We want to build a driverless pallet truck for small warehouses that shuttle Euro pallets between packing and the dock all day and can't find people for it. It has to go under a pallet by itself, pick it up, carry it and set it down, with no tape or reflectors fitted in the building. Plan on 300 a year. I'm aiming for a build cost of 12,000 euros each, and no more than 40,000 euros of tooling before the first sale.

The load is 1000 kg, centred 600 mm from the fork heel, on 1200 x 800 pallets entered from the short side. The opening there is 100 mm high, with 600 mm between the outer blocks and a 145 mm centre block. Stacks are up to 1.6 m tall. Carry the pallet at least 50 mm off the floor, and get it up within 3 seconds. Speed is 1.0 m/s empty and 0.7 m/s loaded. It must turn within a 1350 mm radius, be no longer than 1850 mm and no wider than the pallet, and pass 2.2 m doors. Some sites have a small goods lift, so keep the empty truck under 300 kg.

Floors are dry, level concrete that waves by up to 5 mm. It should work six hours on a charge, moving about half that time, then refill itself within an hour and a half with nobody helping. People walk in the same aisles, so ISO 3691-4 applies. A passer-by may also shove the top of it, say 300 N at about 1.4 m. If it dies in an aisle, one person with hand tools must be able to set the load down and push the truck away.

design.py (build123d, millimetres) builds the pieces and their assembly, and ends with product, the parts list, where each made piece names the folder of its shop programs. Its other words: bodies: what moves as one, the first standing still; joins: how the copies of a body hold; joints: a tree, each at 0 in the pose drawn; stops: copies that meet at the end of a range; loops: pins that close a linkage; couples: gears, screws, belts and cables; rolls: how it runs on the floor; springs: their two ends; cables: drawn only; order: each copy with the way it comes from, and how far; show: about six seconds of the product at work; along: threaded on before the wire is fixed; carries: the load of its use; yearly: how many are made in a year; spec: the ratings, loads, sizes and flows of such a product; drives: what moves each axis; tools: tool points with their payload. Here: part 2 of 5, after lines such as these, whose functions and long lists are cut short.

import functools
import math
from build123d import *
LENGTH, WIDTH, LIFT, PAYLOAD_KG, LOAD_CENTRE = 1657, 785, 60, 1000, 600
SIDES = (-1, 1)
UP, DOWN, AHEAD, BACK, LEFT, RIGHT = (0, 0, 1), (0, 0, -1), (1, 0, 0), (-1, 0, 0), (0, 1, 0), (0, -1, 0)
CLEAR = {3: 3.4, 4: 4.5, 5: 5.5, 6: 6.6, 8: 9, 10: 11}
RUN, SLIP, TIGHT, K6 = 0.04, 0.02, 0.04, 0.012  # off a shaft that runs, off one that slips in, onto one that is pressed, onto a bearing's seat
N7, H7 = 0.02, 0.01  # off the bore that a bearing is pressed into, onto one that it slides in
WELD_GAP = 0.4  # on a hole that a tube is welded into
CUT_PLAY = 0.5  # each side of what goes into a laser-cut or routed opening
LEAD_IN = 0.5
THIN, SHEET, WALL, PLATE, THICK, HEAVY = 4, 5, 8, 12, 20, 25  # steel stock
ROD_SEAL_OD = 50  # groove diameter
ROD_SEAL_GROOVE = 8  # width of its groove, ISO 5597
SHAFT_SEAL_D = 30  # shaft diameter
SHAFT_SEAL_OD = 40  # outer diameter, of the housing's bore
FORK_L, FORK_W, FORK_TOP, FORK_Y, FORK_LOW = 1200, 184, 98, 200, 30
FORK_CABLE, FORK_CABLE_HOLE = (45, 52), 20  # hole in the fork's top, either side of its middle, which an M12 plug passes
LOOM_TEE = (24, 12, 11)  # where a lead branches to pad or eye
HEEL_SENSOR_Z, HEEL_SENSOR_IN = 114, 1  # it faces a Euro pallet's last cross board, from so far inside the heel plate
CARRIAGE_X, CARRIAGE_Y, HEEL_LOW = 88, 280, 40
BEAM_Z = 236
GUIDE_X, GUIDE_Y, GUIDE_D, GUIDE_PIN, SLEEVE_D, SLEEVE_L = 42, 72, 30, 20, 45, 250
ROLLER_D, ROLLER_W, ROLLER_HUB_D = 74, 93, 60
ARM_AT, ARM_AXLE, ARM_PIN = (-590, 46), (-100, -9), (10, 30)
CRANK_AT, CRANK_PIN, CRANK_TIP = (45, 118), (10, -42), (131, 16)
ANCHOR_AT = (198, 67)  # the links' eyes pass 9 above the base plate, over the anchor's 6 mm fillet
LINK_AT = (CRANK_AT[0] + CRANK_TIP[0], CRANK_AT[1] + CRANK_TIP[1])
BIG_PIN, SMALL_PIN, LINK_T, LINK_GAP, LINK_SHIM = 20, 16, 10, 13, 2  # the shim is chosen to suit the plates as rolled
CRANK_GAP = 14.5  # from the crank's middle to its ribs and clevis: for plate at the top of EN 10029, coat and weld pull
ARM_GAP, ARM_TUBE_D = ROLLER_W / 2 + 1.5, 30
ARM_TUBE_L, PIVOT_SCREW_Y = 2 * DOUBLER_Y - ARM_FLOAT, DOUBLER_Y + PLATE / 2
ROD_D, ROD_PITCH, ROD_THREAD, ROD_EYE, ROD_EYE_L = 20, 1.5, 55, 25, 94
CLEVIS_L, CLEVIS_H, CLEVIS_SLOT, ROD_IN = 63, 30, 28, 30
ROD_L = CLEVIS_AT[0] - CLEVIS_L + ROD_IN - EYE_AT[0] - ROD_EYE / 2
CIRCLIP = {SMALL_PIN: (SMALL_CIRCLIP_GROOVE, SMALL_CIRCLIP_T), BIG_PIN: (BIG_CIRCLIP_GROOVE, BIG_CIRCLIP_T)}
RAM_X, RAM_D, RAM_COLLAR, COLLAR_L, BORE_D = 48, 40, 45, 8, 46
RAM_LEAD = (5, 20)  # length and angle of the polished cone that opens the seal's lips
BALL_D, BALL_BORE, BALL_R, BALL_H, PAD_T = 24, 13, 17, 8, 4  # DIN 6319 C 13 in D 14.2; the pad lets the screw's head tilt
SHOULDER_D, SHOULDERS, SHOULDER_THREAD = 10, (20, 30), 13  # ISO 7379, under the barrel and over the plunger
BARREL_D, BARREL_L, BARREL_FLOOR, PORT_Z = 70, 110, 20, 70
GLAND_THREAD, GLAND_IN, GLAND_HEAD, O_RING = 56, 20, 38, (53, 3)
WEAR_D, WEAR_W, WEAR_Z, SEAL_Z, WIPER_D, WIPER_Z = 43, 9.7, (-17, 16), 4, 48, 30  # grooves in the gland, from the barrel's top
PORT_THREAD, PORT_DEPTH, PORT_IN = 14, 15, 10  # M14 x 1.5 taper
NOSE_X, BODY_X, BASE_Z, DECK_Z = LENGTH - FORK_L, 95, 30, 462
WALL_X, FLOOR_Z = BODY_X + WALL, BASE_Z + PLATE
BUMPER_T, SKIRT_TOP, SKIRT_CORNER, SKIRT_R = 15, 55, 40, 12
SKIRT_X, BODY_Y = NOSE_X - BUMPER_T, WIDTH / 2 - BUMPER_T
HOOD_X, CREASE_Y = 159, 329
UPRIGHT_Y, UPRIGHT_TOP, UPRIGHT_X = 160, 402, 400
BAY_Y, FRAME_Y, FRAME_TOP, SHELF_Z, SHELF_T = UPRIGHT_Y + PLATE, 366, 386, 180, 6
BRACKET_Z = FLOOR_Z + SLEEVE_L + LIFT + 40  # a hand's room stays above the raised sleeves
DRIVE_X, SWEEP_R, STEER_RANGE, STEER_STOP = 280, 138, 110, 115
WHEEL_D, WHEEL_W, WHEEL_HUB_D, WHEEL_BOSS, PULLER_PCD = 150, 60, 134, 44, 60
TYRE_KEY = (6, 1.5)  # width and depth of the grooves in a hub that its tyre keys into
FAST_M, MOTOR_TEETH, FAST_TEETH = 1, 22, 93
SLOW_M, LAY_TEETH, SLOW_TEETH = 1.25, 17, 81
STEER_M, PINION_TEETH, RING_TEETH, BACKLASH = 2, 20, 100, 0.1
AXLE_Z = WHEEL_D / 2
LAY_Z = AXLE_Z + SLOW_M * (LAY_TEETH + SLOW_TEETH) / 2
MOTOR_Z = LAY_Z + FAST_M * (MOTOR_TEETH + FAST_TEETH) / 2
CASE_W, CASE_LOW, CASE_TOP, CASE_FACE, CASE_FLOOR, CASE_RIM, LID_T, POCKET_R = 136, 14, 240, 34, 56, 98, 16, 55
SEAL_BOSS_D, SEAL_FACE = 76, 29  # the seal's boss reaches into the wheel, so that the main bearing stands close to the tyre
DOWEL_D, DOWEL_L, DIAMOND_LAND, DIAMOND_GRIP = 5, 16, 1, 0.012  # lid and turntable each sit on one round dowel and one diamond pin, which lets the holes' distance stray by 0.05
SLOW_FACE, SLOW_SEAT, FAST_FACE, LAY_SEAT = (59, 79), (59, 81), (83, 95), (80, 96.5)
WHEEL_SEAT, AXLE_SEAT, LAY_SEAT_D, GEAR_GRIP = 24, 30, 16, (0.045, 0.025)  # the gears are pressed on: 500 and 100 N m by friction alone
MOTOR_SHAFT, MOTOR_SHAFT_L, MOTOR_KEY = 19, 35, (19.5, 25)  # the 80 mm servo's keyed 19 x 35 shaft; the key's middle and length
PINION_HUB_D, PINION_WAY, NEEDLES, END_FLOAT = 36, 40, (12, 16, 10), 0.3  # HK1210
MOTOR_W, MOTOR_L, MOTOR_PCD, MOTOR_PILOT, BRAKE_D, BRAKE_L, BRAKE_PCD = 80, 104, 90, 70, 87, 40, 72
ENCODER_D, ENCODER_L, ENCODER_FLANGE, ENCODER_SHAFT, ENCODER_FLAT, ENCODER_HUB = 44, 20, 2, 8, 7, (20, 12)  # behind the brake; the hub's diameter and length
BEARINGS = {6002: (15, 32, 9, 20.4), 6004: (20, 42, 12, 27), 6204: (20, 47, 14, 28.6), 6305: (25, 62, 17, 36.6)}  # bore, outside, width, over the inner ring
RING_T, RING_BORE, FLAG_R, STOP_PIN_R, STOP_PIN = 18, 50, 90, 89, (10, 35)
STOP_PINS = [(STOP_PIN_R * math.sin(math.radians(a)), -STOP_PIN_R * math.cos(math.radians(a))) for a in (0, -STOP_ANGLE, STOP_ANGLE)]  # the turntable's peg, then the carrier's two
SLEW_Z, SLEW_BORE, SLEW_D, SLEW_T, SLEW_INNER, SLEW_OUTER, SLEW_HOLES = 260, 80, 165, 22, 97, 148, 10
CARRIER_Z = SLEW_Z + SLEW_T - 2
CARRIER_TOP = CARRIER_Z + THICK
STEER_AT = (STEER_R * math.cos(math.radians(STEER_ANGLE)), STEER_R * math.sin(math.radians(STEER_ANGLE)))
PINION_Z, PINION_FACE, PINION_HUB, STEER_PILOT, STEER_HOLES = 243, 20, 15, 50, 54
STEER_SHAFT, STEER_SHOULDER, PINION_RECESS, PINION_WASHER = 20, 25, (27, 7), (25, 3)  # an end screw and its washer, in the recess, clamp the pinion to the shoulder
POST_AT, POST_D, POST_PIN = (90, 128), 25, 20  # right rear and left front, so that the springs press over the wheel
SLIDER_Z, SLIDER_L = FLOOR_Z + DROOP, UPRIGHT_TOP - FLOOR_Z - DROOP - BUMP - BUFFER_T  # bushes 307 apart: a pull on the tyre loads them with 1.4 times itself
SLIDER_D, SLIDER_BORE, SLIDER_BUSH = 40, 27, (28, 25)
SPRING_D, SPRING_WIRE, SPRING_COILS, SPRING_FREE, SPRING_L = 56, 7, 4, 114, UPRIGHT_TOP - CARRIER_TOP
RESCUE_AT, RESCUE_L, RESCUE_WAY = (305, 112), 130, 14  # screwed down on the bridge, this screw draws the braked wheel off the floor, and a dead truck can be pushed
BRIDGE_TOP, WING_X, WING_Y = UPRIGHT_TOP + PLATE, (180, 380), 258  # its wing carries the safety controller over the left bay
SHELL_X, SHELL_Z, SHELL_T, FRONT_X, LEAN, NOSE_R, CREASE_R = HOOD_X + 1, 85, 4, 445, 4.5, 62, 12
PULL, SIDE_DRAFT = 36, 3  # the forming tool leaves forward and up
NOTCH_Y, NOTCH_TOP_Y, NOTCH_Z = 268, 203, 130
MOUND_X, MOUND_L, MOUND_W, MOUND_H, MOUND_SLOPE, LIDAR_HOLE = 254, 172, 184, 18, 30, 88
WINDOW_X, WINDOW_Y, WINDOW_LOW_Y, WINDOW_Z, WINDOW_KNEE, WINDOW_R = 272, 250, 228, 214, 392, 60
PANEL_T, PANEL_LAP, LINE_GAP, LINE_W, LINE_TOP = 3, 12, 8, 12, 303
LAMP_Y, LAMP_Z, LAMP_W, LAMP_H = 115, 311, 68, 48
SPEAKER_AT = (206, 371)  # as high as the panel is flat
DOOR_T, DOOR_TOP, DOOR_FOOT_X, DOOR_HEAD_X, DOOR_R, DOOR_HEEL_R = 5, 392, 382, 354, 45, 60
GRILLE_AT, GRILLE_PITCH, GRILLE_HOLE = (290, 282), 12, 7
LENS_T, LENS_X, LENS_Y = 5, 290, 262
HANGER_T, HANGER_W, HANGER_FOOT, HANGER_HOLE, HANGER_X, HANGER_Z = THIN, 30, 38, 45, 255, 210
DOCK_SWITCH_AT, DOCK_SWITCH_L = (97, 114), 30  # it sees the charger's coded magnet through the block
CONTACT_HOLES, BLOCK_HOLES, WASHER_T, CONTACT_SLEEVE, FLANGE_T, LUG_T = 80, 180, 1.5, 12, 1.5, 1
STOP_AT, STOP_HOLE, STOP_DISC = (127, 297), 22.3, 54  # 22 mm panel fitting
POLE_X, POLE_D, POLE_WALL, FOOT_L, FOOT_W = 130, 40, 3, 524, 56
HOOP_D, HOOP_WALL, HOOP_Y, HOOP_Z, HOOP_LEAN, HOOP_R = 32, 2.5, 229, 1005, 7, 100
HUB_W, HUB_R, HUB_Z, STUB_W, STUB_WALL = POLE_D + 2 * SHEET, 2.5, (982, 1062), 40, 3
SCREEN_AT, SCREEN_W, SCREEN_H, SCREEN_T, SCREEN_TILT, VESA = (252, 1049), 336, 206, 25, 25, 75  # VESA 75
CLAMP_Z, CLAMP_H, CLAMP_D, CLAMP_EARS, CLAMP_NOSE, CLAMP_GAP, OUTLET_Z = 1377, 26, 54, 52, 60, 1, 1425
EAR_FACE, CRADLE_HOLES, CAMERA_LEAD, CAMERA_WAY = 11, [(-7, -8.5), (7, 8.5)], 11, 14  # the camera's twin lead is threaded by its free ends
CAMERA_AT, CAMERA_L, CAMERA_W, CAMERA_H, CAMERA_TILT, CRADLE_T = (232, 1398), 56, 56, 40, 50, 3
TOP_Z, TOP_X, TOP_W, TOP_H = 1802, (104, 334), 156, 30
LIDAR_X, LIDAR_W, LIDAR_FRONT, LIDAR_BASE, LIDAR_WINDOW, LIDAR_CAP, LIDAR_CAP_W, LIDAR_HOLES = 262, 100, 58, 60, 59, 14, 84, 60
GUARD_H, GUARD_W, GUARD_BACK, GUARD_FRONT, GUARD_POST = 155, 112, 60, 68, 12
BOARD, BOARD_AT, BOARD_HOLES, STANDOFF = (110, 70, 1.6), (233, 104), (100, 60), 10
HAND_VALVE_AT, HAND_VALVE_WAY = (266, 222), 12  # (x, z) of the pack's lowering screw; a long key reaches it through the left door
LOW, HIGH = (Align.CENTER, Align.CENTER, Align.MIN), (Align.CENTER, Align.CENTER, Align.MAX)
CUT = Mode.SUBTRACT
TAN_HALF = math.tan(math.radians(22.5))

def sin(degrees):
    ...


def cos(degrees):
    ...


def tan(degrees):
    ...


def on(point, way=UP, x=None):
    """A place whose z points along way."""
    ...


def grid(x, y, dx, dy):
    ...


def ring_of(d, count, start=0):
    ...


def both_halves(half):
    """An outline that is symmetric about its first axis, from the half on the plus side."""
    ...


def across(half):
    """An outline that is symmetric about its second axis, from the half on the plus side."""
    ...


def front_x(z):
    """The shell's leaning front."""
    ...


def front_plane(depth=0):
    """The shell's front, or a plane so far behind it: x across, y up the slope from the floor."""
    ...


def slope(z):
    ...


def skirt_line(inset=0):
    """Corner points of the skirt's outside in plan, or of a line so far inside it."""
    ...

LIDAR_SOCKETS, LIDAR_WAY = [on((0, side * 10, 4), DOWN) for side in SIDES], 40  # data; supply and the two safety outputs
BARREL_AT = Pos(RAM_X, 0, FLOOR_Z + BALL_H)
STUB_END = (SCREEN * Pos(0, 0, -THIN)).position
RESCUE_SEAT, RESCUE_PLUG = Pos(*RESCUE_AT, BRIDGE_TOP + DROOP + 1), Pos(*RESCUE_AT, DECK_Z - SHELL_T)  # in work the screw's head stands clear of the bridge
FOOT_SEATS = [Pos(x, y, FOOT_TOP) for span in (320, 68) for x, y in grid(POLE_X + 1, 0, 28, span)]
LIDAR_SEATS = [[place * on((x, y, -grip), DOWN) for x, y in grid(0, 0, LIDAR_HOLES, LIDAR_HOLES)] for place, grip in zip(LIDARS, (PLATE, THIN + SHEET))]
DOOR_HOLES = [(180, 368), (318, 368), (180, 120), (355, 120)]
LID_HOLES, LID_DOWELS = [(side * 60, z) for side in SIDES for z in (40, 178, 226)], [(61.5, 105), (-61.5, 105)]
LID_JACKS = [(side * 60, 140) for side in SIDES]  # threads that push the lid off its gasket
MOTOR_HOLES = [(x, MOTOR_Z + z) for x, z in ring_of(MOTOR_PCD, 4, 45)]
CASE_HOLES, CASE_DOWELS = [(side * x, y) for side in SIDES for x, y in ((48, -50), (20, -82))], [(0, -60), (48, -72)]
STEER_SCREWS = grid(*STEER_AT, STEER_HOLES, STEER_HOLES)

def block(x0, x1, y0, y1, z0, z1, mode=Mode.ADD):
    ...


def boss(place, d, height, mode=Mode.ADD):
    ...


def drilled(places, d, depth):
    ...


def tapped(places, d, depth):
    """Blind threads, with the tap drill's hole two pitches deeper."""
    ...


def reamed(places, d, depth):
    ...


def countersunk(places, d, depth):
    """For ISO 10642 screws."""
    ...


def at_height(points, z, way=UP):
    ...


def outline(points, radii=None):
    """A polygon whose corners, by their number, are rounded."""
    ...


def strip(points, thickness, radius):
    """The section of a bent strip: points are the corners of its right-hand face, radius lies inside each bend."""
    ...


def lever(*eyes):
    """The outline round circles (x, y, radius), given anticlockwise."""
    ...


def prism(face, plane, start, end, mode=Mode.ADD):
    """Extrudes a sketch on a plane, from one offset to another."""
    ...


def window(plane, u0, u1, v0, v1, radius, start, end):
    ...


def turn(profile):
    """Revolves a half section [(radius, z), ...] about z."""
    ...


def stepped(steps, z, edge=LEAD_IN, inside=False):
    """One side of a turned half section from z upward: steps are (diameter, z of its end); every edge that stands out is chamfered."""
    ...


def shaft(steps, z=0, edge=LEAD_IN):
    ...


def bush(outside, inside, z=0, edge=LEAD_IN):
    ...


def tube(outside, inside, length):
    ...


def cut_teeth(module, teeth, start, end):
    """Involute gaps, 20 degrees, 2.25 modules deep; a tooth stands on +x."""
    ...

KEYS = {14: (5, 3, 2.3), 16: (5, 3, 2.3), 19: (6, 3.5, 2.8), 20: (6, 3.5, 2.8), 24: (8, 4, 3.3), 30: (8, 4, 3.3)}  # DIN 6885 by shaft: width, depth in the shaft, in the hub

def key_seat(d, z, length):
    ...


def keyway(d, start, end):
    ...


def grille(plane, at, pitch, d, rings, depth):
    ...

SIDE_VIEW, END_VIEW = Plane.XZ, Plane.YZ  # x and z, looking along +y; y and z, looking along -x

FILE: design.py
def make_sleeve_plate():  # ties one sleeve to its fork
    with BuildPart() as plate:
        block(WALL, CARRIAGE_X, -BARREL_D / 2 - 3 + GUIDE_Y, -62, 0, PLATE)
        drilled([Pos(GUIDE_X, 0, PLATE)], SLEEVE_D + WELD_GAP, PLATE)
    return plate.part


def make_crank_rib():
    with BuildPart() as rib:
        block(WALL, CARRIAGE_X, FORK_TOP, BEAM_Z, -PLATE / 2, PLATE / 2)
        reamed([Pos(*CRANK_AT, PLATE / 2)], BIG_PIN, PLATE)
    return rib.part


def make_carriage_cheek():
    with BuildPart() as cheek:
        block(WALL, CARRIAGE_X, FORK_TOP, BEAM_Z, -PLATE / 2, PLATE / 2)
        window(Plane.XY, CRANK_AT[0] - 16, CRANK_AT[0] + 16, FORK_TOP - 20, CRANK_AT[1] + 18, 14, -PLATE, PLATE)  # the crank's pivot passes
    return cheek.part


def turned(profile):
    with BuildPart() as piece:
        turn(profile)
    return piece.part


GUIDE_BUSH_D, GUIDE_BUSH_L, GUIDE_PLAY, GUIDE_L = 34, 30, 0.1, BRACKET_Z + THICK - FLOOR_Z
GUIDE_SLEEVE = bush([(SLEEVE_D, SLEEVE_L)], [(GUIDE_BUSH_D, SLEEVE_L)])
GUIDE_SHAFT = shaft([(GUIDE_PIN - SLIP, 0), (GUIDE_D - GUIDE_PLAY, GUIDE_L - THICK - 2), (GUIDE_D - RUN, GUIDE_L)], 1 - PLATE, 1)


def make_guide_sleeve():
    return turned(GUIDE_SLEEVE)


def make_guide_shaft():
    with BuildPart() as guide:
        turn(GUIDE_SHAFT)
        tapped([on((0, 0, 1 - PLATE), DOWN)], 8, 17)
    return guide.part


# Lift linkage: flat levers lie in x and y about their pivot
def make_bell_crank():
    with BuildPart() as crank:
        prism(lever((0, 0, 22), (*CRANK_PIN, 17), (*CRANK_TIP, 17)), Plane.XY, -HEAVY / 2, HEAVY / 2)
        reamed([Pos(0, 0, HEAVY / 2)], BIG_PIN + 3, HEAVY)
        reamed(at_height([CRANK_PIN, CRANK_TIP], HEAVY / 2), SMALL_PIN + 2, HEAVY)
    return crank.part


def make_link_plate():
    tip = (LINK_AT[0] - ANCHOR_AT[0], LINK_AT[1] - ANCHOR_AT[1])
    with BuildPart() as link:
        prism(lever((0, 0, 16), (*tip, 16)), Plane.XY, -LINK_T / 2, LINK_T / 2)
        reamed(at_height([(0, 0), tip], LINK_T / 2), SMALL_PIN, LINK_T)
    return link.part


def make_arm_plate():
    with BuildPart() as arm:
        prism(lever((*ARM_AXLE, 19), (0, 0, 24), (*ARM_PIN, 14)), Plane.XY, -PLATE / 2, PLATE / 2)
        drilled([Pos(0, 0, PLATE / 2)], ARM_TUBE_D + WELD_GAP, PLATE)
        reamed([Pos(*ARM_AXLE, PLATE / 2)], BIG_PIN, PLATE)
        reamed([Pos(*ARM_PIN, PLATE / 2)], SMALL_PIN, PLATE)
    return arm.part


def make_arm_tube():
    with BuildPart() as hub:
        tube(ARM_TUBE_D, BIG_PIN + 2, ARM_TUBE_L)
        reamed([Pos(0, 0, ARM_TUBE_L)], BIG_PIN + 3, ARM_TUBE_L)
    return hub.part


def make_rod_eye():
    with BuildPart() as eye:
        Box(ROD_EYE, ROD_EYE, ROD_EYE_L)
        reamed([Pos(0, 0, ROD_EYE_L / 2)], SMALL_PIN + 2, ROD_EYE_L)
    return eye.part


PUSH_ROD = [(0, 0), (ROD_D / 2, 0), (ROD_D / 2, ROD_L - 1.2), (ROD_D / 2 - 1.2, ROD_L), (0, ROD_L)]


def make_push_rod():
    return turned(PUSH_ROD)


def make_clevis():
    half, nose = PINS["Link pin"][1] / 2, CLEVIS_H / 2
    with BuildPart() as clevis:
        block(-CLEVIS_L, nose, -nose, nose, -half, half)
        window(SIDE_VIEW, -CLEVIS_SLOT, 2 * nose, -CRANK_GAP, CRANK_GAP, 6, -nose, nose)
        reamed([Pos(0, 0, half)], SMALL_PIN, 2 * half)
        drilled([on((-CLEVIS_L, 0, 0), BACK)], ROD_D, CLEVIS_L - CLEVIS_SLOT + 6)  # M20 x 1.5
    return clevis.part


def headed_pin(d, grip, play):
    """Head below z = 0, circlip groove beyond the grip and its end float."""
    groove, ring = CIRCLIP[d]
    r, z = (d - RUN) / 2, grip + play
    return [(0, -3), (d / 2 + 2.5, -3), (d / 2 + 3, -2.5), (d / 2 + 3, 0), (r, 0), (r, z), (groove / 2, z), (groove / 2, z + ring + 0.1),
            (r, z + ring + 0.1), (r, z + 3.5), (r - 1, z + 4.5), (0, z + 4.5)]


# Diameter, grip and end float; the float takes two as-rolled plates at the top of their tolerance, and their coat
PINS = {"Link pin": (SMALL_PIN, 2 * (LINK_GAP + LINK_T) + LINK_SHIM, 0.4), "Crank pivot": (BIG_PIN, 2 * (CRANK_GAP + PLATE), 3),
        "Rod pin": (SMALL_PIN, 2 * (ARM_GAP + PLATE), 3), "Roller axle": (BIG_PIN, 2 * (ARM_GAP + PLATE), 3)}
ARM_PIVOT = shaft([(BIG_PIN - RUN, FORK_W / 2 - 1)], 1 - FORK_W / 2, 1)


def make_link_pin():
    return turned(headed_pin(*PINS["Link pin"]))


def make_crank_pivot():
    return turned(headed_pin(*PINS["Crank pivot"]))


def make_rod_pin():
    return turned(headed_pin(*PINS["Rod pin"]))


def make_roller_axle():
    return turned(headed_pin(*PINS["Roller axle"]))


def make_arm_pivot():
    with BuildPart() as pivot:
        turn(ARM_PIVOT)
        tapped([on((0, -BIG_PIN / 2, PIVOT_SCREW_Y), RIGHT)], 6, 12)
    return pivot.part


def key_grooves(width):
    """Where each of a hub's three grooves starts and ends."""
    return [(k * width / 3 - TYRE_KEY[0] / 2, k * width / 3 + TYRE_KEY[0] / 2) for k in (-1, 0, 1)]


def keyed(d, width):
    """The grooves of a hub's rim, as part of a half section."""
    return [p for start, end in key_grooves(width) for p in ((d / 2, start), (d / 2 - TYRE_KEY[1], start), (d / 2 - TYRE_KEY[1], end), (d / 2, end))]


ROLLER_SEAT = ROLLER_W / 2 - BEARINGS[6204][2]
ROLLER_HUB = bush([(ROLLER_HUB_D, ROLLER_W / 2)], [(47 - N7, -ROLLER_SEAT), (42, ROLLER_SEAT), (47 - N7, ROLLER_W / 2)], -ROLLER_W / 2)
ROLLER_HUB[2:2] = keyed(ROLLER_HUB_D, ROLLER_W)


def make_roller_hub():
    return turned(ROLLER_HUB)


def tyre(outside, inside, width):
    r, half = outside / 2, width / 2 - 1
    return [(inside / 2, -half), (r - 3, -half), (r, 3 - half), (r, half - 3), (r - 3, half), (inside / 2, half), *keyed(inside, width)[::-1]]


ROLLER_TYRE, DRIVE_TYRE = tyre(ROLLER_D, ROLLER_HUB_D, ROLLER_W), tyre(WHEEL_D, WHEEL_HUB_D, WHEEL_W)


def make_roller_tyre():
    return turned(ROLLER_TYRE)


def make_roller_spacer():
    with BuildPart() as spacer:
        tube(25, 21, 2 * ROLLER_SEAT)
    return spacer.part


# Lift cylinder, single-acting; a spigot at each end centres its ball washer
SPIGOTS = [PAD_T + plate + BALL_H - shoulder for plate, shoulder in zip((PLATE, THICK), SHOULDERS)]
RAM_L = BEAM_Z - BALL_H - (BARREL_AT.position.Z + BARREL_L - GLAND_IN - LIFT - COLLAR_L)
MOUTH, O_RING_BORE, O_RING_W, GLAND_BORE = BARREL_L - GLAND_IN - 4, O_RING[0] + 1.55 * O_RING[1], 4, RAM_D + 0.4
GLAND_GROOVES = [(WEAR_D, WEAR_Z[0], WEAR_W), (ROD_SEAL_OD, SEAL_Z, ROD_SEAL_GROOVE), (WEAR_D, WEAR_Z[1], WEAR_W), (WIPER_D, WIPER_Z, 4)]  # diameter, from, width
BARREL = [(0, -SPIGOTS[0]), *stepped([(BALL_BORE - 0.2, 0), (BARREL_D, BARREL_L)], -SPIGOTS[0]), *stepped([(O_RING_BORE, BARREL_L)], 0, 0.8, True)[:1:-1],
          (O_RING_BORE / 2, BARREL_L - O_RING_W), (GLAND_THREAD / 2, BARREL_L - O_RING_W - (O_RING_BORE - GLAND_THREAD) / 2), (GLAND_THREAD / 2, MOUTH),
          (BORE_D / 2, MOUTH), (BORE_D / 2, BARREL_FLOOR), (0, BARREL_FLOOR)]
GLAND = bush([(GLAND_THREAD, -O_RING_W), (O_RING[0], 0), (BARREL_D, GLAND_HEAD)], [(GLAND_BORE, GLAND_HEAD)], -GLAND_IN)
GLAND[-2:-2] = [p for d, z, w in GLAND_GROOVES[::-1] for p in ((GLAND_BORE / 2, z + w), (d / 2, z + w), (d / 2, z), (GLAND_BORE / 2, z))]
PISTON = shaft([(RAM_COLLAR, COLLAR_L - RAM_L), (RAM_D - RUN, 0), (BALL_BORE - 0.2, SPIGOTS[1])], -RAM_L)
PISTON[6:8] = [((RAM_D - RUN) / 2, -RAM_LEAD[0]), ((RAM_D - RUN) / 2 - RAM_LEAD[0] * tan(RAM_LEAD[1]), 0)]


def make_cylinder_barrel():
    with BuildPart() as barrel:
        turn(BARREL)
        drilled([on((BARREL_D / 2, 0, PORT_Z), AHEAD)], PORT_THREAD, BARREL_D / 2)  # high up, so that the air leaves by it
        tapped([on((0, 0, -SPIGOTS[0]), DOWN)], 8, SHOULDER_THREAD + 2)
    return barrel.part


def make_cylinder_gland():
    with BuildPart() as gland:
        turn(GLAND)
        drilled(at_height(ring_of(60, 2), GLAND_HEAD), 5, 6)  # for a pin spanner
    return gland.part


def make_piston():
    with BuildPart() as piston:
        turn(PISTON)
        tapped([Pos(0, 0, SPIGOTS[1])], 8, SHOULDER_THREAD + 2)
    return piston.part


# Drive unit: shafts and gears run along z, which is their depth from the wheel's middle
def case_outline():
    return outline(across([(CASE_W / 2, CASE_LOW), (CASE_W / 2, CASE_TOP)]), {0: 24, 3: 24})


def gear_pocket():
    return lever((0, AXLE_Z, POCKET_R), (0, LAY_Z, POCKET_R - 3), (0, MOTOR_Z, 24))


def bearing_seat(places, size, play=0):
    """A seat that the outer ring slides in, and whose shoulder touches that ring only."""
    _, outside, width, inner = BEARINGS[size]
    reamed(places, outside + H7, width + play)
    drilled(places, round((outside + inner) / 2), width + play + 1)


def make_gear_case():
    with BuildPart() as case:
        prism(case_outline(), Plane.XY, CASE_FACE, CASE_RIM)
        boss(Pos(0, AXLE_Z, SEAL_FACE), SEAL_BOSS_D, CASE_FACE - SEAL_FACE)
        prism(gear_pocket(), Plane.XY, CASE_FLOOR, CASE_RIM, CUT)
        bearing_seat([Pos(0, AXLE_Z, CASE_FLOOR)], 6305)
        bearing_seat([Pos(0, LAY_Z, CASE_FLOOR)], 6002)
        reamed([on((0, AXLE_Z, SEAL_FACE), DOWN)], SHAFT_SEAL_OD, CASE_FLOOR - SEAL_FACE)
        drilled([on((0, MOTOR_Z, CASE_FACE), DOWN)], PINION_WAY, CASE_FLOOR - CASE_FACE)
        reamed([on((0, MOTOR_Z, CASE_FACE), DOWN)], MOTOR_PILOT, 3.5)
        tapped(at_height(MOTOR_HOLES, CASE_FACE, DOWN), 6, 14)
        tapped(at_height(LID_HOLES, CASE_RIM), 5, 12)
        reamed(at_height(LID_DOWELS, CASE_RIM), DOWEL_D, DOWEL_L / 2 + 1)
        tapped([on((x, CASE_TOP, -y), LEFT) for x, y in CASE_HOLES], 8, 18)
        reamed([on((x, CASE_TOP, -y), LEFT) for x, y in CASE_DOWELS], DOWEL_D, DOWEL_L / 2 + 1)
    return case.part


def make_gear_lid():
    top = CASE_RIM + LID_T
    with BuildPart() as lid:
        prism(case_outline(), Plane.XY, CASE_RIM, top)
        bearing_seat([on((0, AXLE_Z, CASE_RIM), DOWN)], 6004, END_FLOAT)
        bearing_seat([on((0, LAY_Z, CASE_RIM), DOWN)], 6002, END_FLOAT)
        reamed([on((0, MOTOR_Z, CASE_RIM), DOWN)], NEEDLES[1] - N7, NEEDLES[2] + 1)
        drilled(at_height(LID_JACKS, top), 5, LID_T)
        drilled(at_height(LID_HOLES, top), CLEAR[5], LID_T)
        drilled(at_height(LID_HOLES, top), 10, 6)
        reamed(at_height(LID_DOWELS, CASE_RIM, DOWN), DOWEL_D, LID_T)
    return lid.part


WHEEL_KEY, GEAR_KEY, LAY_KEY = (0, 40), (SLOW_SEAT[1] - 8.5, 18), (sum(LAY_SEAT) / 2, 14)  # middle and length; the gear's has square ends
GEAR_KEY_SEAT = (GEAR_KEY[0], GEAR_KEY[1] + KEYS[AXLE_SEAT][0])
MAIN_Z, PINION_TEETH_Z = CASE_FLOOR - BEARINGS[6305][2], (FAST_FACE[0] - 1, FAST_FACE[1] + 1)
DRIVE_AXLE = shaft([(WHEEL_SEAT - SLIP, MAIN_Z + 0.5), (25 + K6, CASE_FLOOR), (32, CASE_FLOOR + 1), (36, SLOW_SEAT[0]), (AXLE_SEAT + GEAR_GRIP[0], SLOW_SEAT[1]), (26, CASE_RIM),
                    (20 + K6, CASE_RIM + 12)], 0.5 - WHEEL_BOSS / 2)
LAYSHAFT = shaft([(15 + K6, CASE_FLOOR), (18, SLOW_FACE[0] - 1), (SLOW_M * (LAY_TEETH + 2), LAY_SEAT[0]), (LAY_SEAT_D + GEAR_GRIP[1], LAY_SEAT[1]), (15 + K6, CASE_RIM + 9)], CASE_FLOOR - 9)
SLOW_GEAR = bush([(SLOW_M * (SLOW_TEETH + 2), SLOW_FACE[1]), (50, SLOW_SEAT[1])], [(AXLE_SEAT, SLOW_SEAT[1])], SLOW_FACE[0])
FAST_GEAR = bush([(28, FAST_FACE[0]), (FAST_M * (FAST_TEETH + 2), FAST_FACE[1]), (28, LAY_SEAT[1])], [(LAY_SEAT_D, LAY_SEAT[1])], LAY_SEAT[0])
SHAFT_END, PINION_TIP = CASE_FACE + MOTOR_SHAFT_L, CASE_RIM + NEEDLES[2]  # the pinion's hub stops on the shaft's end; its tip runs in the lid
PINION_HUB_Z, PINION_KEYWAY = (CASE_FACE + 8, SHAFT_END + 3), CASE_FACE + MOTOR_KEY[0] + MOTOR_KEY[1] / 2 + 0.5
MOTOR_PINION = [(0, SHAFT_END), (MOTOR_SHAFT / 2, SHAFT_END), (MOTOR_SHAFT / 2, PINION_HUB_Z[0] + LEAD_IN), (MOTOR_SHAFT / 2 + LEAD_IN, PINION_HUB_Z[0]),
                (PINION_HUB_D / 2 - LEAD_IN, PINION_HUB_Z[0]), (PINION_HUB_D / 2, PINION_HUB_Z[0] + LEAD_IN), (PINION_HUB_D / 2, PINION_HUB_Z[1] - 9), (12, PINION_HUB_Z[1]),  # relieved for the hob
                *stepped([(17, PINION_TEETH_Z[0]), (FAST_M * (MOTOR_TEETH + 2), PINION_TEETH_Z[1])], PINION_HUB_Z[1], 0),
                ((NEEDLES[0] - SLIP) / 2, PINION_TEETH_Z[1]), ((NEEDLES[0] - SLIP) / 2, PINION_TIP - LEAD_IN), ((NEEDLES[0] - SLIP) / 2 - LEAD_IN, PINION_TIP), (0, PINION_TIP)]
GRUBS = (CASE_FACE + 15, CASE_FACE + 25)
AXLE_SPACER = bush([(SHAFT_SEAL_D, MAIN_Z)], [(WHEEL_SEAT, MAIN_Z)], WHEEL_BOSS / 2)  # the seal runs on it; the wheel's screw clamps hub, spacer and inner ring
WHEEL_HUB = [(WHEEL_SEAT / 2, LEAD_IN - WHEEL_BOSS / 2), (WHEEL_SEAT / 2 + LEAD_IN, -WHEEL_BOSS / 2), (WHEEL_HUB_D / 2 - 10, -WHEEL_BOSS / 2), (WHEEL_HUB_D / 2 - 10, -WHEEL_W / 2),
             (WHEEL_HUB_D / 2 - 1, -WHEEL_W / 2), (WHEEL_HUB_D / 2, 1 - WHEEL_W / 2)]
WHEEL_HUB += keyed(WHEEL_HUB_D, WHEEL_W) + [(r, -z) for r, z in WHEEL_HUB[::-1]]
TURNTABLE = bush([(STEER_M * (RING_TEETH + 2), CASE_TOP + RING_T), (112, SLEW_Z), (SLEW_BORE - SLIP, SLEW_Z + 4)], [(RING_BORE, SLEW_Z + 4)], CASE_TOP, 1)
PINION_L = PINION_FACE + PINION_HUB
STEER_PINION = bush([(STEER_M * (PINION_TEETH + 2), PINION_FACE), (34, PINION_L)], [PINION_RECESS, (STEER_SHAFT, PINION_L)])
SLIDER = bush([(SLIDER_D, SLIDER_L)], [(SLIDER_BUSH[0], SLIDER_BUSH[1] + 1), (SLIDER_BORE, SLIDER_L - SLIDER_BUSH[1] - 1), (SLIDER_BUSH[0], SLIDER_L)])
POST_PLAY, POST_L = 0.1, UPRIGHT_TOP - FLOOR_Z - 0.5  # the bridge seats on the uprights, not on the posts
POST = shaft([(POST_PIN - RUN, 0), (POST_D - POST_PLAY, POST_L), (POST_PIN - RUN, BRIDGE_TOP - FLOOR_Z - 1)], 1 - PLATE)


def make_drive_axle():
    with BuildPart() as axle:
        turn(DRIVE_AXLE)
        key_seat(WHEEL_SEAT, *WHEEL_KEY)
        key_seat(AXLE_SEAT, *GEAR_KEY_SEAT)
        tapped([on((0, 0, DRIVE_AXLE[0][1]), DOWN)], 10, 24)
    return axle.part


def make_layshaft():
    with BuildPart() as layshaft:
        turn(LAYSHAFT)
        cut_teeth(SLOW_M, LAY_TEETH, SLOW_FACE[0] - 1, LAY_SEAT[0])
        key_seat(LAY_SEAT_D, *LAY_KEY)
    return layshaft.part


def make_axle_gear():
    with BuildPart() as gear:
        turn(SLOW_GEAR)
        cut_teeth(SLOW_M, SLOW_TEETH, *SLOW_FACE)
        keyway(AXLE_SEAT, *SLOW_SEAT)
    return gear.part


def make_layshaft_gear():
    with BuildPart() as gear:
        turn(FAST_GEAR)
        cut_teeth(FAST_M, FAST_TEETH, *FAST_FACE)
        keyway(LAY_SEAT_D, *LAY_SEAT)
    return gear.part

def blind_keyway():
    """The motor pinion's keyway, which an end mill leaves round."""
    width, _, depth = KEYS[MOTOR_SHAFT]
    with BuildSketch(mode=Mode.PRIVATE) as slot:
        SlotCenterPoint((MOTOR_SHAFT / 2, 0), (MOTOR_SHAFT / 2 + depth, 0), width)
    return slot.sketch.face()


def make_motor_pinion():
    with BuildPart() as pinion:
        turn(MOTOR_PINION)
        cut_teeth(FAST_M, MOTOR_TEETH, *PINION_TEETH_Z)
        prism(blind_keyway(), Plane.XY, PINION_HUB_Z[0], PINION_KEYWAY, CUT)
        drilled([on((-PINION_HUB_D / 2, 0, z), BACK) for z in GRUBS], 5, 12)
    return pinion.part


def make_axle_spacer():
    return turned(AXLE_SPACER)


def make_wheel_hub():  # it slips onto the axle and its key, on anti-fretting paste
    with BuildPart() as hub:
        turn(WHEEL_HUB)
        keyway(WHEEL_SEAT, -WHEEL_W / 2, WHEEL_W / 2)
        tapped(at_height(ring_of(PULLER_PCD, 2, 90), -WHEEL_BOSS / 2, DOWN), 8, 16)  # for a puller
    return hub.part


def make_drive_tyre():
    return turned(DRIVE_TYRE)


def make_turntable():
    top = CASE_TOP + RING_T
    with BuildPart() as table:
        turn(TURNTABLE)
        cut_teeth(STEER_M, RING_TEETH, CASE_TOP, top)
        drilled(at_height(CASE_HOLES, top), CLEAR[8], RING_T)
        drilled(at_height(CASE_HOLES, SLEW_Z), 14, SLEW_Z - top + 8)
        reamed(at_height(CASE_DOWELS, CASE_TOP, DOWN), DOWEL_D, RING_T)
        drilled(at_height(ring_of(SLEW_INNER, SLEW_HOLES), SLEW_Z), 5, SLEW_Z - CASE_TOP)
        tapped([Pos(0, FLAG_R, top)], 4, 10)  # the screw that the zero switch sees
        reamed(at_height(STOP_PINS[:1], top), STOP_PIN[0], RING_T)
    return table.part


def make_steering_pinion():
    with BuildPart() as pinion:
        turn(STEER_PINION)
        cut_teeth(STEER_M, PINION_TEETH, 0, PINION_FACE)
        keyway(STEER_SHAFT, 0, PINION_L)
    return pinion.part


def make_drive_carrier():
    x, y = POST_AT[0] + SPRING_D / 2, POST_AT[1] + SPRING_D / 2
    points = [(-x, -y), (-50, -y), (92, -50), (x, 70), (x, y), (-x, y)]
    with BuildPart() as carrier:
        prism(outline(points, dict.fromkeys(range(6), 24)), Plane.XY, CARRIER_Z, CARRIER_TOP)
        drilled([Pos(0, 0, CARRIER_TOP)], 128, THICK)
        drilled([on((0, 0, CARRIER_Z), DOWN)], SLEW_D + 0.1, SLEW_Z + SLEW_T - CARRIER_Z)
        drilled([Pos(side * POST_AT[0], side * POST_AT[1], CARRIER_TOP) for side in SIDES], SLIDER_D + WELD_GAP, THICK)  # welded underneath only: the springs sit on top
        reamed(at_height(STOP_PINS[1:], CARRIER_TOP), STOP_PIN[0], THICK)
        reamed([Pos(*STEER_AT, CARRIER_TOP)], STEER_PILOT, THICK)
        drilled(at_height(ring_of(SLEW_OUTER, SLEW_HOLES), CARRIER_TOP), CLEAR[5], THICK)
        drilled(at_height(ring_of(SLEW_OUTER, SLEW_HOLES), CARRIER_TOP), 10, 6)
        tapped(at_height(STEER_SCREWS, CARRIER_TOP), 5, 10)
        drilled([Pos(0, FLAG_R + 2, CARRIER_TOP)], 12, THICK)  # M12 x 1
        drilled([Pos(RESCUE_AT[0] - DRIVE_X, RESCUE_AT[1], CARRIER_TOP)], 10, THICK)
    return carrier.part


def make_carrier_slider():
    return turned(SLIDER)


def make_suspension_post():
    return turned(POST)


def make_suspension_spring():
    with BuildPart() as spring:
        tube(SPRING_D, SPRING_D - 2 * SPRING_WIRE, SPRING_L)
    return spring.part


# Covers
def nose_profile(inset, back, foot):
    """The body's side view, so far inside the shell's skin: front, round nose and deck."""
    top, shift = DECK_Z - inset, inset / cos(LEAN)
    return [(back, foot), (front_x(foot) - shift, foot), (front_x(top) - shift, top), (back, top)]


def side_plane(side):
    """The shell's side, which leans in along the way that the forming tool leaves."""
    normal = Vector(cos(PULL) * sin(SIDE_DRAFT), side * cos(SIDE_DRAFT), sin(PULL) * sin(SIDE_DRAFT))
    return Plane((SHELL_X, side * BODY_Y, DOOR_TOP), z_dir=normal)


@functools.cache
def shell_form(inset):
    """The solid that the shell wraps, running on past its rear and lower edges; with inset, the room inside it."""
    back, foot, band = 0, -60, NOSE_R - 6
    crease = CREASE_Y - inset * TAN_HALF
    with BuildPart(mode=Mode.PRIVATE) as form:
        prism(outline(nose_profile(inset, back, foot), {2: NOSE_R - inset}), SIDE_VIEW, -crease - band, crease + band)

        def seams(y0, y1):
            return [e for e in form.edges() if all(y0 < abs(v.Y) < y1 for v in e.vertices()) and e.center().X > back + 1 and e.center().Z > foot + 1]

        chamfer(seams(crease + band - 1, WIDTH), band)
        for side in SIDES:
            split(bisect_by=side_plane(side).offset(-inset), keep=Keep.BOTTOM)
        split(bisect_by=Plane((SHELL_X, 0, DOOR_TOP), z_dir=(cos(PULL), 0, sin(PULL))).offset(-45), keep=Keep.TOP)
        cutoff = form.faces().sort_by(Axis((0, 0, 0), (cos(PULL), 0, sin(PULL))))[0].edges()
        fillet([e for e in seams(crease - 1, WIDTH) if e not in cutoff and abs(e.start_point().Y - e.end_point().Y) < 15], CREASE_R - inset)
        shrink = 2 * inset * tan(MOUND_SLOPE / 2)
        with BuildSketch(Plane((MOUND_X, 0, DECK_Z - inset))):  # the mound round the deck lidar
            RectangleRounded(MOUND_L - shrink, MOUND_W - shrink, 12)
        with BuildSketch(Plane((MOUND_X, 0, DECK_Z - inset + MOUND_H))):
            run = 2 * MOUND_H / tan(MOUND_SLOPE)
            RectangleRounded(MOUND_L - shrink - run, MOUND_W - shrink - run, 8)
        loft(ruled=True)
    return form.part


def window_outline(grow, top):
    """The nose window on the front plane, or a line so far outside it."""
    knee = (WINDOW_Y + grow, slope(WINDOW_KNEE))
    return outline(across([(WINDOW_LOW_Y + grow, slope(WINDOW_Z) - grow), knee, (knee[0], top)]), {0: WINDOW_R + grow, 5: WINDOW_R + grow})


def line_outline(play=0):
    """The green line under the window."""
    with BuildSketch(mode=Mode.PRIVATE) as line:
        add(window_outline(LINE_GAP + LINE_W - play, 2 * DECK_Z))
        add(window_outline(LINE_GAP + play, 2 * DECK_Z), mode=CUT)
        Rectangle(WIDTH, slope(LINE_TOP) - play, align=(Align.CENTER, Align.MIN), mode=Mode.INTERSECT)
        fillet(line.vertices().group_by(Axis.Y)[-1], 4 - play)
    return line.sketch.face()


def deck_window(grow=0):
    """The window's part in the deck, which runs round the mound."""
    x, y, nose, neck = WINDOW_X - grow, WINDOW_Y + grow, MOUND_X + MOUND_L / 2 + 2 - grow, MOUND_W / 2 + 2 - grow
    return outline(both_halves([(NOSE_X, y), (x, y), (x, neck), (nose, neck)]), {1: 6, 6: 6, 2: 6, 5: 6, 3: 14, 4: 14})


def door_opening(grow=0):
    return outline([(0, 0), (DOOR_FOOT_X + SHELL_Z * (DOOR_FOOT_X - DOOR_HEAD_X) / (DOOR_TOP - SHELL_Z) + grow, 0), (DOOR_HEAD_X + grow, DOOR_TOP + grow), (0, DOOR_TOP + grow)], {2: DOOR_R + grow})


def notch_outline():
    """The way for the charging contacts; its slanted sides run on below the shell."""
    return outline(across([(2 * NOTCH_Y - NOTCH_TOP_Y, slope(2 * SHELL_Z - NOTCH_Z)), (NOTCH_TOP_Y, slope(NOTCH_Z))]), {1: 20, 2: 20})


def make_shell():
    with BuildPart() as shell:
        add(shell_form(0))
        add(shell_form(SHELL_T), mode=CUT)
        split(bisect_by=END_VIEW.offset(SHELL_X), keep=Keep.TOP)
        split(bisect_by=Plane.XY.offset(SHELL_Z), keep=Keep.TOP)
        prism(door_opening(), SIDE_VIEW, -WIDTH, WIDTH, CUT)
        prism(notch_outline(), front_plane(), -PLATE, 1, CUT)
        prism(window_outline(0, 2 * DECK_Z), front_plane(), -NOSE_R, 1, CUT)
        prism(line_outline(), front_plane(), -PLATE, 1, CUT)
        prism(deck_window(), Plane.XY, DECK_Z - NOSE_R / 2, DECK_Z + 1, CUT)
        half = LIDAR_HOLE / 2
        window(Plane.XY, MOUND_X - half, MOUND_X + half, -half, half, 8, DECK_Z, DECK_Z + MOUND_H + 1)
    return shell.part


def make_nose_panel():
    inside = front_plane(SHELL_T)
    with BuildPart() as panel:
        prism(strip(nose_profile(SHELL_T, WINDOW_X - PANEL_LAP, NOTCH_Z)[1:], PANEL_T, NOSE_R - SHELL_T - PANEL_T), SIDE_VIEW, -WINDOW_Y - PANEL_LAP, WINDOW_Y + PANEL_LAP)
        prism(window_outline(PANEL_LAP, 2 * DECK_Z), inside, -NOSE_X, 1, Mode.INTERSECT)
        prism(deck_window(PANEL_LAP), Plane.XY, 0, DECK_Z, Mode.INTERSECT)
        for side in SIDES:
            window(inside, side * LAMP_Y - LAMP_W / 2, side * LAMP_Y + LAMP_W / 2, slope(LAMP_Z) - LAMP_H / 2, slope(LAMP_Z) + LAMP_H / 2, 4, -PANEL_T - 1, 1)
        grille(inside, (SPEAKER_AT[0], slope(SPEAKER_AT[1])), 9, 5, 3, PANEL_T)
        drilled([RESCUE_PLUG], RESCUE_WAY, PANEL_T)
    return panel.part


def make_line_lens():
    with BuildPart() as lens:
        prism(line_outline(CUT_PLAY), Plane.XY, 0, SHELL_T)
    return lens.part


def make_corner_lens(side):
    _, a, b = skirt_line(THIN)[:3]
    rise = SHELL_Z - FLOOR_Z
    with BuildPart() as lens:
        prism(strip([(LENS_X - 13, a[1]), a, b, (b[0], -LENS_Y)], LENS_T, SKIRT_R - LENS_T), Plane.XY, FLOOR_Z, SHELL_Z - 1.5)
        prism(outline([(LENS_X - 13, FLOOR_Z + 4), (LENS_X + rise - 17, SHELL_Z), (LENS_X - 13, SHELL_Z)]), SIDE_VIEW, 0, WIDTH, CUT)
        prism(outline([(-LENS_Y, SHELL_Z - 4), (-LENS_Y - 48, FLOOR_Z), (-LENS_Y, FLOOR_Z)]), END_VIEW, 0, NOSE_X, CUT)
        if side > 0:
            mirror(about=Plane.XZ, mode=Mode.REPLACE)
    return lens.part


def make_side_door(side):
    face = FRAME_Y + THIN + DOOR_T
    low, step = SKIRT_TOP + 1, SHELL_Z + 1
    with BuildPart() as door:
        span = sorted((-side * face, -side * (face - DOOR_T)))
        prism(door_opening(-1), SIDE_VIEW, *span)
        points = [(SHELL_X, low), (LENS_X - 5, low), (LENS_X + step - low - 5, step), (NOSE_X, step), (NOSE_X, DECK_Z), (SHELL_X, DECK_Z)]
        prism(outline(points, {0: DOOR_HEEL_R}), SIDE_VIEW, *span, Mode.INTERSECT)
        outside = Plane(on((GRILLE_AT[0], side * face, GRILLE_AT[1]), (0, side, 0)))
        grille(outside, (0, 0), GRILLE_PITCH, GRILLE_HOLE, 3, DOOR_T)
        countersunk([on((x, side * face, z), (0, side, 0)) for x, z in DOOR_HOLES], 4, DOOR_T)
        if side > 0:
            drilled([on((HAND_VALVE_AT[0], face, HAND_VALVE_AT[1]), LEFT)], HAND_VALVE_WAY, DOOR_T)
    return door.part


def make_shell_hanger():  # bonded inside the shell's bevel
    with BuildPart() as hanger:
        prism(strip([(HANGER_FOOT * cos(45), -HANGER_FOOT * sin(45)), (0, 0), (-HANGER_HOLE - 9, 0)], HANGER_T, 4), SIDE_VIEW, -HANGER_W / 2, HANGER_W / 2)
        drilled([Pos(-HANGER_HOLE, 0, 0)], 4, HANGER_T)
    return hanger.part


def make_stop_disc():
    with BuildPart() as disc:
        tube(STOP_DISC, STOP_HOLE, 1)
    return disc.part


# Mast
POLE_FOOT = DECK_Z + 2
HOOP_START = DECK_Z + 3
HOOP_CORNER = HOOP_Y - (HOOP_Z - HOOP_START) * tan(HOOP_LEAN)
POLE_HOLES = [(STUB_END.Z, 16), (CLAMP_Z, CAMERA_WAY), (OUTLET_Z, 16), (TOP_Z - 24, 20)]  # cable outlets, facing ahead: height, diameter


def make_mast_foot():
    with BuildPart() as foot:
        with BuildSketch():
            RectangleRounded(FOOT_W, FOOT_L, 8)
        extrude(amount=WALL)
        drilled([Pos(0, 0, WALL)], POLE_D + WELD_GAP, WALL)
        drilled([Pos(0, side * HOOP_Y, WALL) for side in SIDES], HOOP_D + 1.6, WALL)
        drilled([Pos(-POLE_X, 0, -DECK_Z) * seat for seat in FOOT_SEATS], CLEAR[8], WALL)
    return foot.part


def make_pole():
    with BuildPart() as pole:
        tube(POLE_D, POLE_D - 2 * POLE_WALL, TOP_Z - POLE_FOOT)
        for z, d in POLE_HOLES:
            drilled([on((POLE_D / 2, 0, z - POLE_FOOT), AHEAD)], d, POLE_D / 2)
    return pole.part


def make_pole_rib():
    r = POLE_D / 2
    with BuildPart() as rib:
        prism(outline([(r, 0), (98, 0), (56, 42), (48, 42), (42, 18), (r, 18)], {2: 3, 3: 3, 4: 4}), END_VIEW, -SHEET / 2, SHEET / 2)
    return rib.part


def make_hoop_half():
    with BuildPart() as hoop:
        with BuildLine(END_VIEW) as path:
            FilletPolyline((HOOP_Y, HOOP_START), (HOOP_CORNER, HOOP_Z), (HUB_W / 2, HOOP_Z), radius=HOOP_R)
        with BuildSketch(Plane((0, HUB_W / 2, HOOP_Z), z_dir=LEFT)):
            Circle(HOOP_D / 2)
            Circle(HOOP_D / 2 - HOOP_WALL, mode=CUT)
        sweep(path=path.line)
    return hoop.part


def square(size, radius):
    return outline(across([(size / 2, -size / 2), (size / 2, size / 2)]), dict.fromkeys(range(4), radius))


def make_hoop_hub():
    with BuildPart() as hub:
        prism(square(HUB_W, HUB_R), Plane.XY, *HUB_Z)
        drilled([Pos(0, 0, HUB_Z[1])], POLE_D + WELD_GAP, HUB_Z[1] - HUB_Z[0])
        drilled([on((HUB_W / 2, 0, STUB_END.Z), AHEAD)], 16, HUB_W / 2)
    return hub.part


STUB_L = STUB_END.X - POLE_X - HUB_W / 2


def make_screen_stub():
    with BuildPart() as stub:
        prism(square(STUB_W, 2 * STUB_WALL), END_VIEW, 0, STUB_L + STUB_W)
        prism(square(STUB_W - 2 * STUB_WALL, STUB_WALL), END_VIEW, 0, STUB_L + STUB_W, CUT)
        split(bisect_by=Plane((STUB_L, 0, 0), z_dir=(cos(SCREEN_TILT), 0, sin(SCREEN_TILT))), keep=Keep.BOTTOM)
    return stub.part


def make_screen_plate():  # VESA 75
    with BuildPart() as plate:
        with BuildSketch():
            RectangleRounded(VESA + 20, VESA + 20, 8)
            Circle(12, mode=CUT)
        extrude(amount=-THIN)
        drilled(at_height(grid(0, 0, VESA, VESA), 0), CLEAR[4], THIN)
    return plate.part


TOP_LINE = both_halves([(TOP_X[0], TOP_W / 2), (TOP_X[1], TOP_W / 2)])


def make_top_plate():
    with BuildPart() as plate:
        prism(outline(TOP_LINE, {1: 9, 2: 9}), Plane.XY, TOP_Z - SHEET, TOP_Z)
        drilled([Pos(POLE_X, 0, TOP_Z)], POLE_D + WELD_GAP, SHEET)
        drilled([Pos(LIDAR_X, 0, TOP_Z)], LIDAR_WAY, SHEET)
        drilled(LIDAR_SEATS[1], CLEAR[5], SHEET)
    return plate.part


def make_top_rim(side):  # two halves, welded at the front: no brake makes so deep a U
    low = TOP_Z - TOP_H
    with BuildPart() as rim:
        prism(strip([*TOP_LINE[:2], (TOP_X[1], 0)], THIN, 9 - THIN), Plane.XY, low, TOP_Z - SHEET)
        prism(outline([(TOP_X[0], low), (TOP_X[0] + 16, low), (TOP_X[0], low + 16)]), SIDE_VIEW, -TOP_W, TOP_W, CUT)
        if side > 0:
            mirror(about=Plane.XZ, mode=Mode.REPLACE)
    return rim.part


def make_lidar_guard():  # about the lidar's axis, on the top plate
    half = GUARD_W / 2
    with BuildPart() as guard:
        prism(strip([(GUARD_FRONT, GUARD_H), (-GUARD_BACK, GUARD_H), (-GUARD_BACK, 0), (GUARD_FRONT, 0)], THIN, THIN), SIDE_VIEW, -half, half)
        prism(outline(both_halves([(-GUARD_BACK, half), (GUARD_FRONT - 24, half), (GUARD_FRONT, half - 24)])), Plane.XY, 0, GUARD_H, Mode.INTERSECT)
        window(END_VIEW, GUARD_POST - half, half - GUARD_POST, LIDAR_BASE, GUARD_H - 20, 4, -GUARD_BACK, THIN - GUARD_BACK)
        drilled([Pos(0, 0, THIN)], LIDAR_WAY, THIN)
        drilled(at_height(grid(0, 0, LIDAR_HOLES, LIDAR_HOLES), THIN), CLEAR[5], THIN)
    return guard.part


def clamp_half(nose):
    with BuildPart() as half:
        with BuildSketch() as plan:
            Circle(CLAMP_D / 2)
            Rectangle(2 * EAR_FACE, CLAMP_EARS + 11)
            if nose:
                Rectangle(nose, 22, align=(Align.MIN, Align.CENTER))
            split(bisect_by=END_VIEW.offset(CLAMP_GAP / 2), keep=Keep.TOP)
            fillet([v for v in plan.vertices() if v.X > 1 and abs(math.hypot(v.X, v.Y) - CLAMP_D / 2) < 0.01 and abs(v.Y) > 1], 6)
            Circle(POLE_D / 2, mode=CUT)
        extrude(amount=CLAMP_H / 2, both=True)
        seats = [on((CLAMP_D / 2, side * CLAMP_EARS / 2, 0), AHEAD) for side in SIDES]
        drilled(seats, 4 if nose else CLEAR[4], CLAMP_D / 2)
        if nose:
            drilled([on((nose, 0, 0), AHEAD)], CAMERA_LEAD, nose)
            tapped([on((nose, *at), AHEAD) for at in CRADLE_HOLES], 4, 10)
        else:
            drilled(seats, 8, CLAMP_D / 2 - EAR_FACE)  # spot faces
    return half.part


def make_clamp_front():
    return clamp_half(CLAMP_NOSE)


def make_clamp_back():
    return clamp_half(0)


def make_camera_cradle():  # from the clamp's nose
    x, z, half = CAMERA_AT[0] - POLE_X - CLAMP_NOSE, CAMERA_AT[1] - CLAMP_Z, CAMERA_W / 2 + CRADLE_T
    points = [(0, -CLAMP_H / 2), (8, -CLAMP_H / 2), (x + 14, -CLAMP_H / 2 + 6), (x + 14, z + 14), (x - 10, z + 14), (8, CLAMP_H / 2), (0, CLAMP_H / 2)]
    with BuildPart() as cradle:
        prism(strip([(x + 14, half), (0, half), (0, -half), (x + 14, -half)], CRADLE_T, CRADLE_T), Plane.XY, -CLAMP_H, 2 * CLAMP_H)
        prism(outline(points, {2: 8, 3: 10}), SIDE_VIEW, -half, half, Mode.INTERSECT)
        drilled([on((x, half, z), LEFT)], CLEAR[5], 2 * half)
        drilled([on((0, 0, 0), BACK)], CAMERA_LEAD, CRADLE_T)
        drilled([on((0, *at), BACK) for at in CRADLE_HOLES], CLEAR[4], CRADLE_T)
    return cradle.part


# Standard parts and bought units
CAP_HEAD = {3: 5.5, 4: 7, 5: 8.5, 6: 10, 8: 13, 10: 16}


def make_screw(standard, d, length):
    """ISO 4762, 7380, 10642 or 4026, with its hexagon socket."""
    r = d / 2
    head = {4762: [(r, 0), (CAP_HEAD[d] / 2, 0), (CAP_HEAD[d] / 2, 0.9 * d), (CAP_HEAD[d] / 2 - 0.1 * d, d)],
            7380: [(r, 0), (0.9 * d, 0), (0.9 * d, 0.12 * d), (0.7 * d, 0.4 * d), (0.42 * d, 0.55 * d)],
            10642: [(r, -0.62 * d), (1.12 * d, 0)], 4026: [(r, 0)]}[standard]
    with BuildPart() as screw:
        turn([(0, -length), (0.8 * r, -length), (r, 0.2 * r - length), *head, (0, head[-1][1])])
        with BuildSketch(Plane.XY.offset(head[-1][1])):
            RegularPolygon({4762: 0.4, 4026: 0.25}.get(standard, 0.31) * d, 6, major_radius=False)
        extrude(amount=-0.4 * d, mode=CUT)
    return screw.part


def make_ring(outside, inside, length):
    """Bushes, shims, washers, seals and bearing rings."""
    with BuildPart() as ring:
        tube(outside, inside, length)
    return ring.part


def make_bearing(size):
    bore, outside, width, inner = BEARINGS[size]
    return (turned(stepped([(inner, width)], 0, 0) + stepped([(bore, width)], 0, inside=True)[::-1]),
            turned(stepped([(outside, width)], 0) + stepped([(inner + 0.6, width)], 0, 0, True)[::-1]))


def make_main_bearing():
    bore, outside, width, shoulder = BEARINGS[6305]
    pitch_r, ball_r = (bore + outside) / 4, 0.15 * (outside - bore)
    with BuildPart() as inner:
        turn(bush([(shoulder, width)], [(bore, width)]))
        with Locations((0, 0, width / 2)):
            Torus(pitch_r, ball_r)
    with BuildPart() as outer:
        turn(bush([(outside, width)], [(4 * pitch_r - shoulder, width)]))
        with Locations((0, 0, width / 2)):
            Torus(pitch_r, ball_r + SLIP, mode=CUT)
    return inner.part, outer.part


def make_key(width, length, round_ends=True):
    with BuildPart() as key:
        with BuildSketch():
            SlotOverall(length, width) if round_ends else Rectangle(length, width)
        extrude(amount=min(width, 7))
    return key.part


def make_dowel(d=DOWEL_D, length=DOWEL_L):
    return turned(shaft([(d, length)]))


def make_diamond_pin():  # its head bears on two lands along y, and is relieved along x
    r = (DOWEL_D - SLIP) / 2
    edge = math.sqrt(r ** 2 - (DIAMOND_LAND / 2) ** 2)
    ridge = DIAMOND_LAND / 2 + edge * tan(30)
    with BuildPart() as pin:
        turn(shaft([(DOWEL_D + DIAMOND_GRIP, DOWEL_L / 2), (2 * r, DOWEL_L)]))
        for side in SIDES:
            relief = both_halves([(side * (ridge - DOWEL_D / 2 * tan(30)), DOWEL_D / 2), (side * DOWEL_D, DOWEL_D / 2)]) + [(side * ridge, 0)]
            prism(outline(relief), Plane.XY, DOWEL_L / 2, DOWEL_L, CUT)
    return pin.part


def make_shoulder_screw(length):
    """ISO 7379, 10 on M8; the head bears on z = 0."""
    with BuildPart() as screw:
        turn(shaft([(8, -length), (SHOULDER_D - RUN, 0), (16, 7)], -length - SHOULDER_THREAD))
        with BuildSketch(Plane.XY.offset(7)):
            RegularPolygon(2.5, 6, major_radius=False)
        extrude(amount=-4, mode=CUT)
    return screw.part


def ball_point(r):
    """On the ball of a DIN 6319 pair, whose seat's flat face is z = 0."""
    return r, BALL_H - 4.6 + math.sqrt(BALL_R ** 2 - (BALL_BORE / 2) ** 2) - math.sqrt(BALL_R ** 2 - r ** 2)


def make_ball_washer():
    with BuildPart() as washer:
        with BuildSketch(Plane.XZ):
            with BuildLine():
                ThreePointArc(*(ball_point(r) for r in (BALL_BORE / 2, BALL_R / 2, BALL_D / 2)))
                Polyline(ball_point(BALL_D / 2), (BALL_D / 2, BALL_H), (BALL_BORE / 2, BALL_H), ball_point(BALL_BORE / 2))
            make_face()
        revolve(axis=Axis.Z)
    return washer.part


def make_ball_seat():  # its 120 degree cone touches the ball at half the ball's radius
    r, z = ball_point(BALL_R / 2)
    return turned([(7.1, 0), (BALL_D / 2, 0), (BALL_D / 2, 5), (r + (5 - z) / tan(30), 5), (7.1, z - (r - 7.1) * tan(30))])


def make_o_ring():
    with BuildPart() as ring:
        Torus(sum(O_RING) / 2, O_RING[1] / 2)
    return ring.part


def make_ring_terminal():
    with BuildPart() as lug:
        prism(lever((0, 0, 6), (14, 0, 3.5)), Plane.XY, 0, LUG_T)
        boss(on((9, 0, 3.6), AHEAD), 7, 9)
        drilled([Pos(0, 0, LUG_T)], 6.5, LUG_T)
    return lug.part


def make_hex(across_flats, height, bore):
    with BuildPart() as nut:
        with BuildSketch():
            RegularPolygon(across_flats / 2, 6, major_radius=False)
            Circle(bore / 2, mode=CUT)
        extrude(amount=height)
    return nut.part


def make_standoff():
    with BuildPart() as standoff:
        with BuildSketch():
            RegularPolygon(2.75, 6, major_radius=False)
        extrude(amount=STANDOFF)
        Cylinder(1.5, 6, align=HIGH)
        drilled([Pos(0, 0, STANDOFF)], 3, 7)
    return standoff.part


def make_barrel_sensor(d, length):
    """A threaded barrel, sensing face on z = 0."""
    return turned(shaft([(d - 1.5, 2), (d, length - 8), (d - 4, length)]))


HEEL_TEE = FORK_CABLE[0] - HEEL_SENSOR_IN


def make_heel_sensor():
    """A threaded barrel, with the T-plug that the fork's loom runs through."""
    with BuildPart() as sensor:
        turn(shaft([(10.5, 2), (12, HEEL_TEE - 12), (8, HEEL_TEE)]))
        boss(on((0, -LOOM_TEE[0] / 2, HEEL_TEE), LEFT), LOOM_TEE[1], LOOM_TEE[0])
    return sensor.part


def make_dock_switch():
    return turned(shaft([(12, DOCK_SWITCH_L - 8), (8, DOCK_SWITCH_L)]))


BRAKE_HOLES, BRAKE_SHAFT, BRAKE_KEY = ring_of(BRAKE_PCD, 3, 90), 14, (-MOTOR_L - 15, 14)  # the key's middle and length
MOTOR_PLUG, ENCODER_Z = 20, BRAKE_L + ENCODER_FLANGE


def make_traction_motor():  # 80 mm servo flange, pilot 70
    with BuildPart() as motor:
        with BuildSketch():
            RectangleRounded(MOTOR_W, MOTOR_W, 5)
        extrude(amount=-MOTOR_L)
        for x, y in ring_of(MOTOR_PCD, 4, 45):
            block(x - math.copysign(6, x), 2 * x, y - math.copysign(6, y), 2 * y, -8, -MOTOR_L, CUT)
        drilled(at_height(ring_of(MOTOR_PCD, 4, 45), 0), CLEAR[6], 8)
        boss(Pos(), MOTOR_PILOT - RUN, 3)
        boss(on((0, MOTOR_W / 2, -CASE_FACE), LEFT), MOTOR_PLUG, 4)  # its plug, on the steering axis
        drilled([Pos(0, 0, 3)], MOTOR_SHAFT + 0.2, MOTOR_L + 3)
        drilled([Pos(0, 0, -12)], 46.4, MOTOR_L - 24)
        drilled(at_height(BRAKE_HOLES, -MOTOR_L, DOWN), 4, 12)
    return motor.part


def make_traction_rotor():
    with BuildPart() as rotor:
        end = -MOTOR_L - ENCODER_Z - ENCODER_HUB[1]
        turn(shaft([(ENCODER_SHAFT, -MOTOR_L - 24), (BRAKE_SHAFT, -MOTOR_L), (MOTOR_SHAFT - SLIP, 12.2 - MOTOR_L), (46, -12.2), (MOTOR_SHAFT - SLIP, MOTOR_SHAFT_L)], end))
        block(ENCODER_FLAT - ENCODER_SHAFT / 2, ENCODER_SHAFT, -ENCODER_SHAFT, ENCODER_SHAFT, end, -MOTOR_L - BRAKE_L, CUT)
        key_seat(MOTOR_SHAFT, *MOTOR_KEY)
        key_seat(BRAKE_SHAFT, *BRAKE_KEY)
    return rotor.part


BRAKE_OUTLET = on((BRAKE_D / 2 + 3, 0, 22), AHEAD)
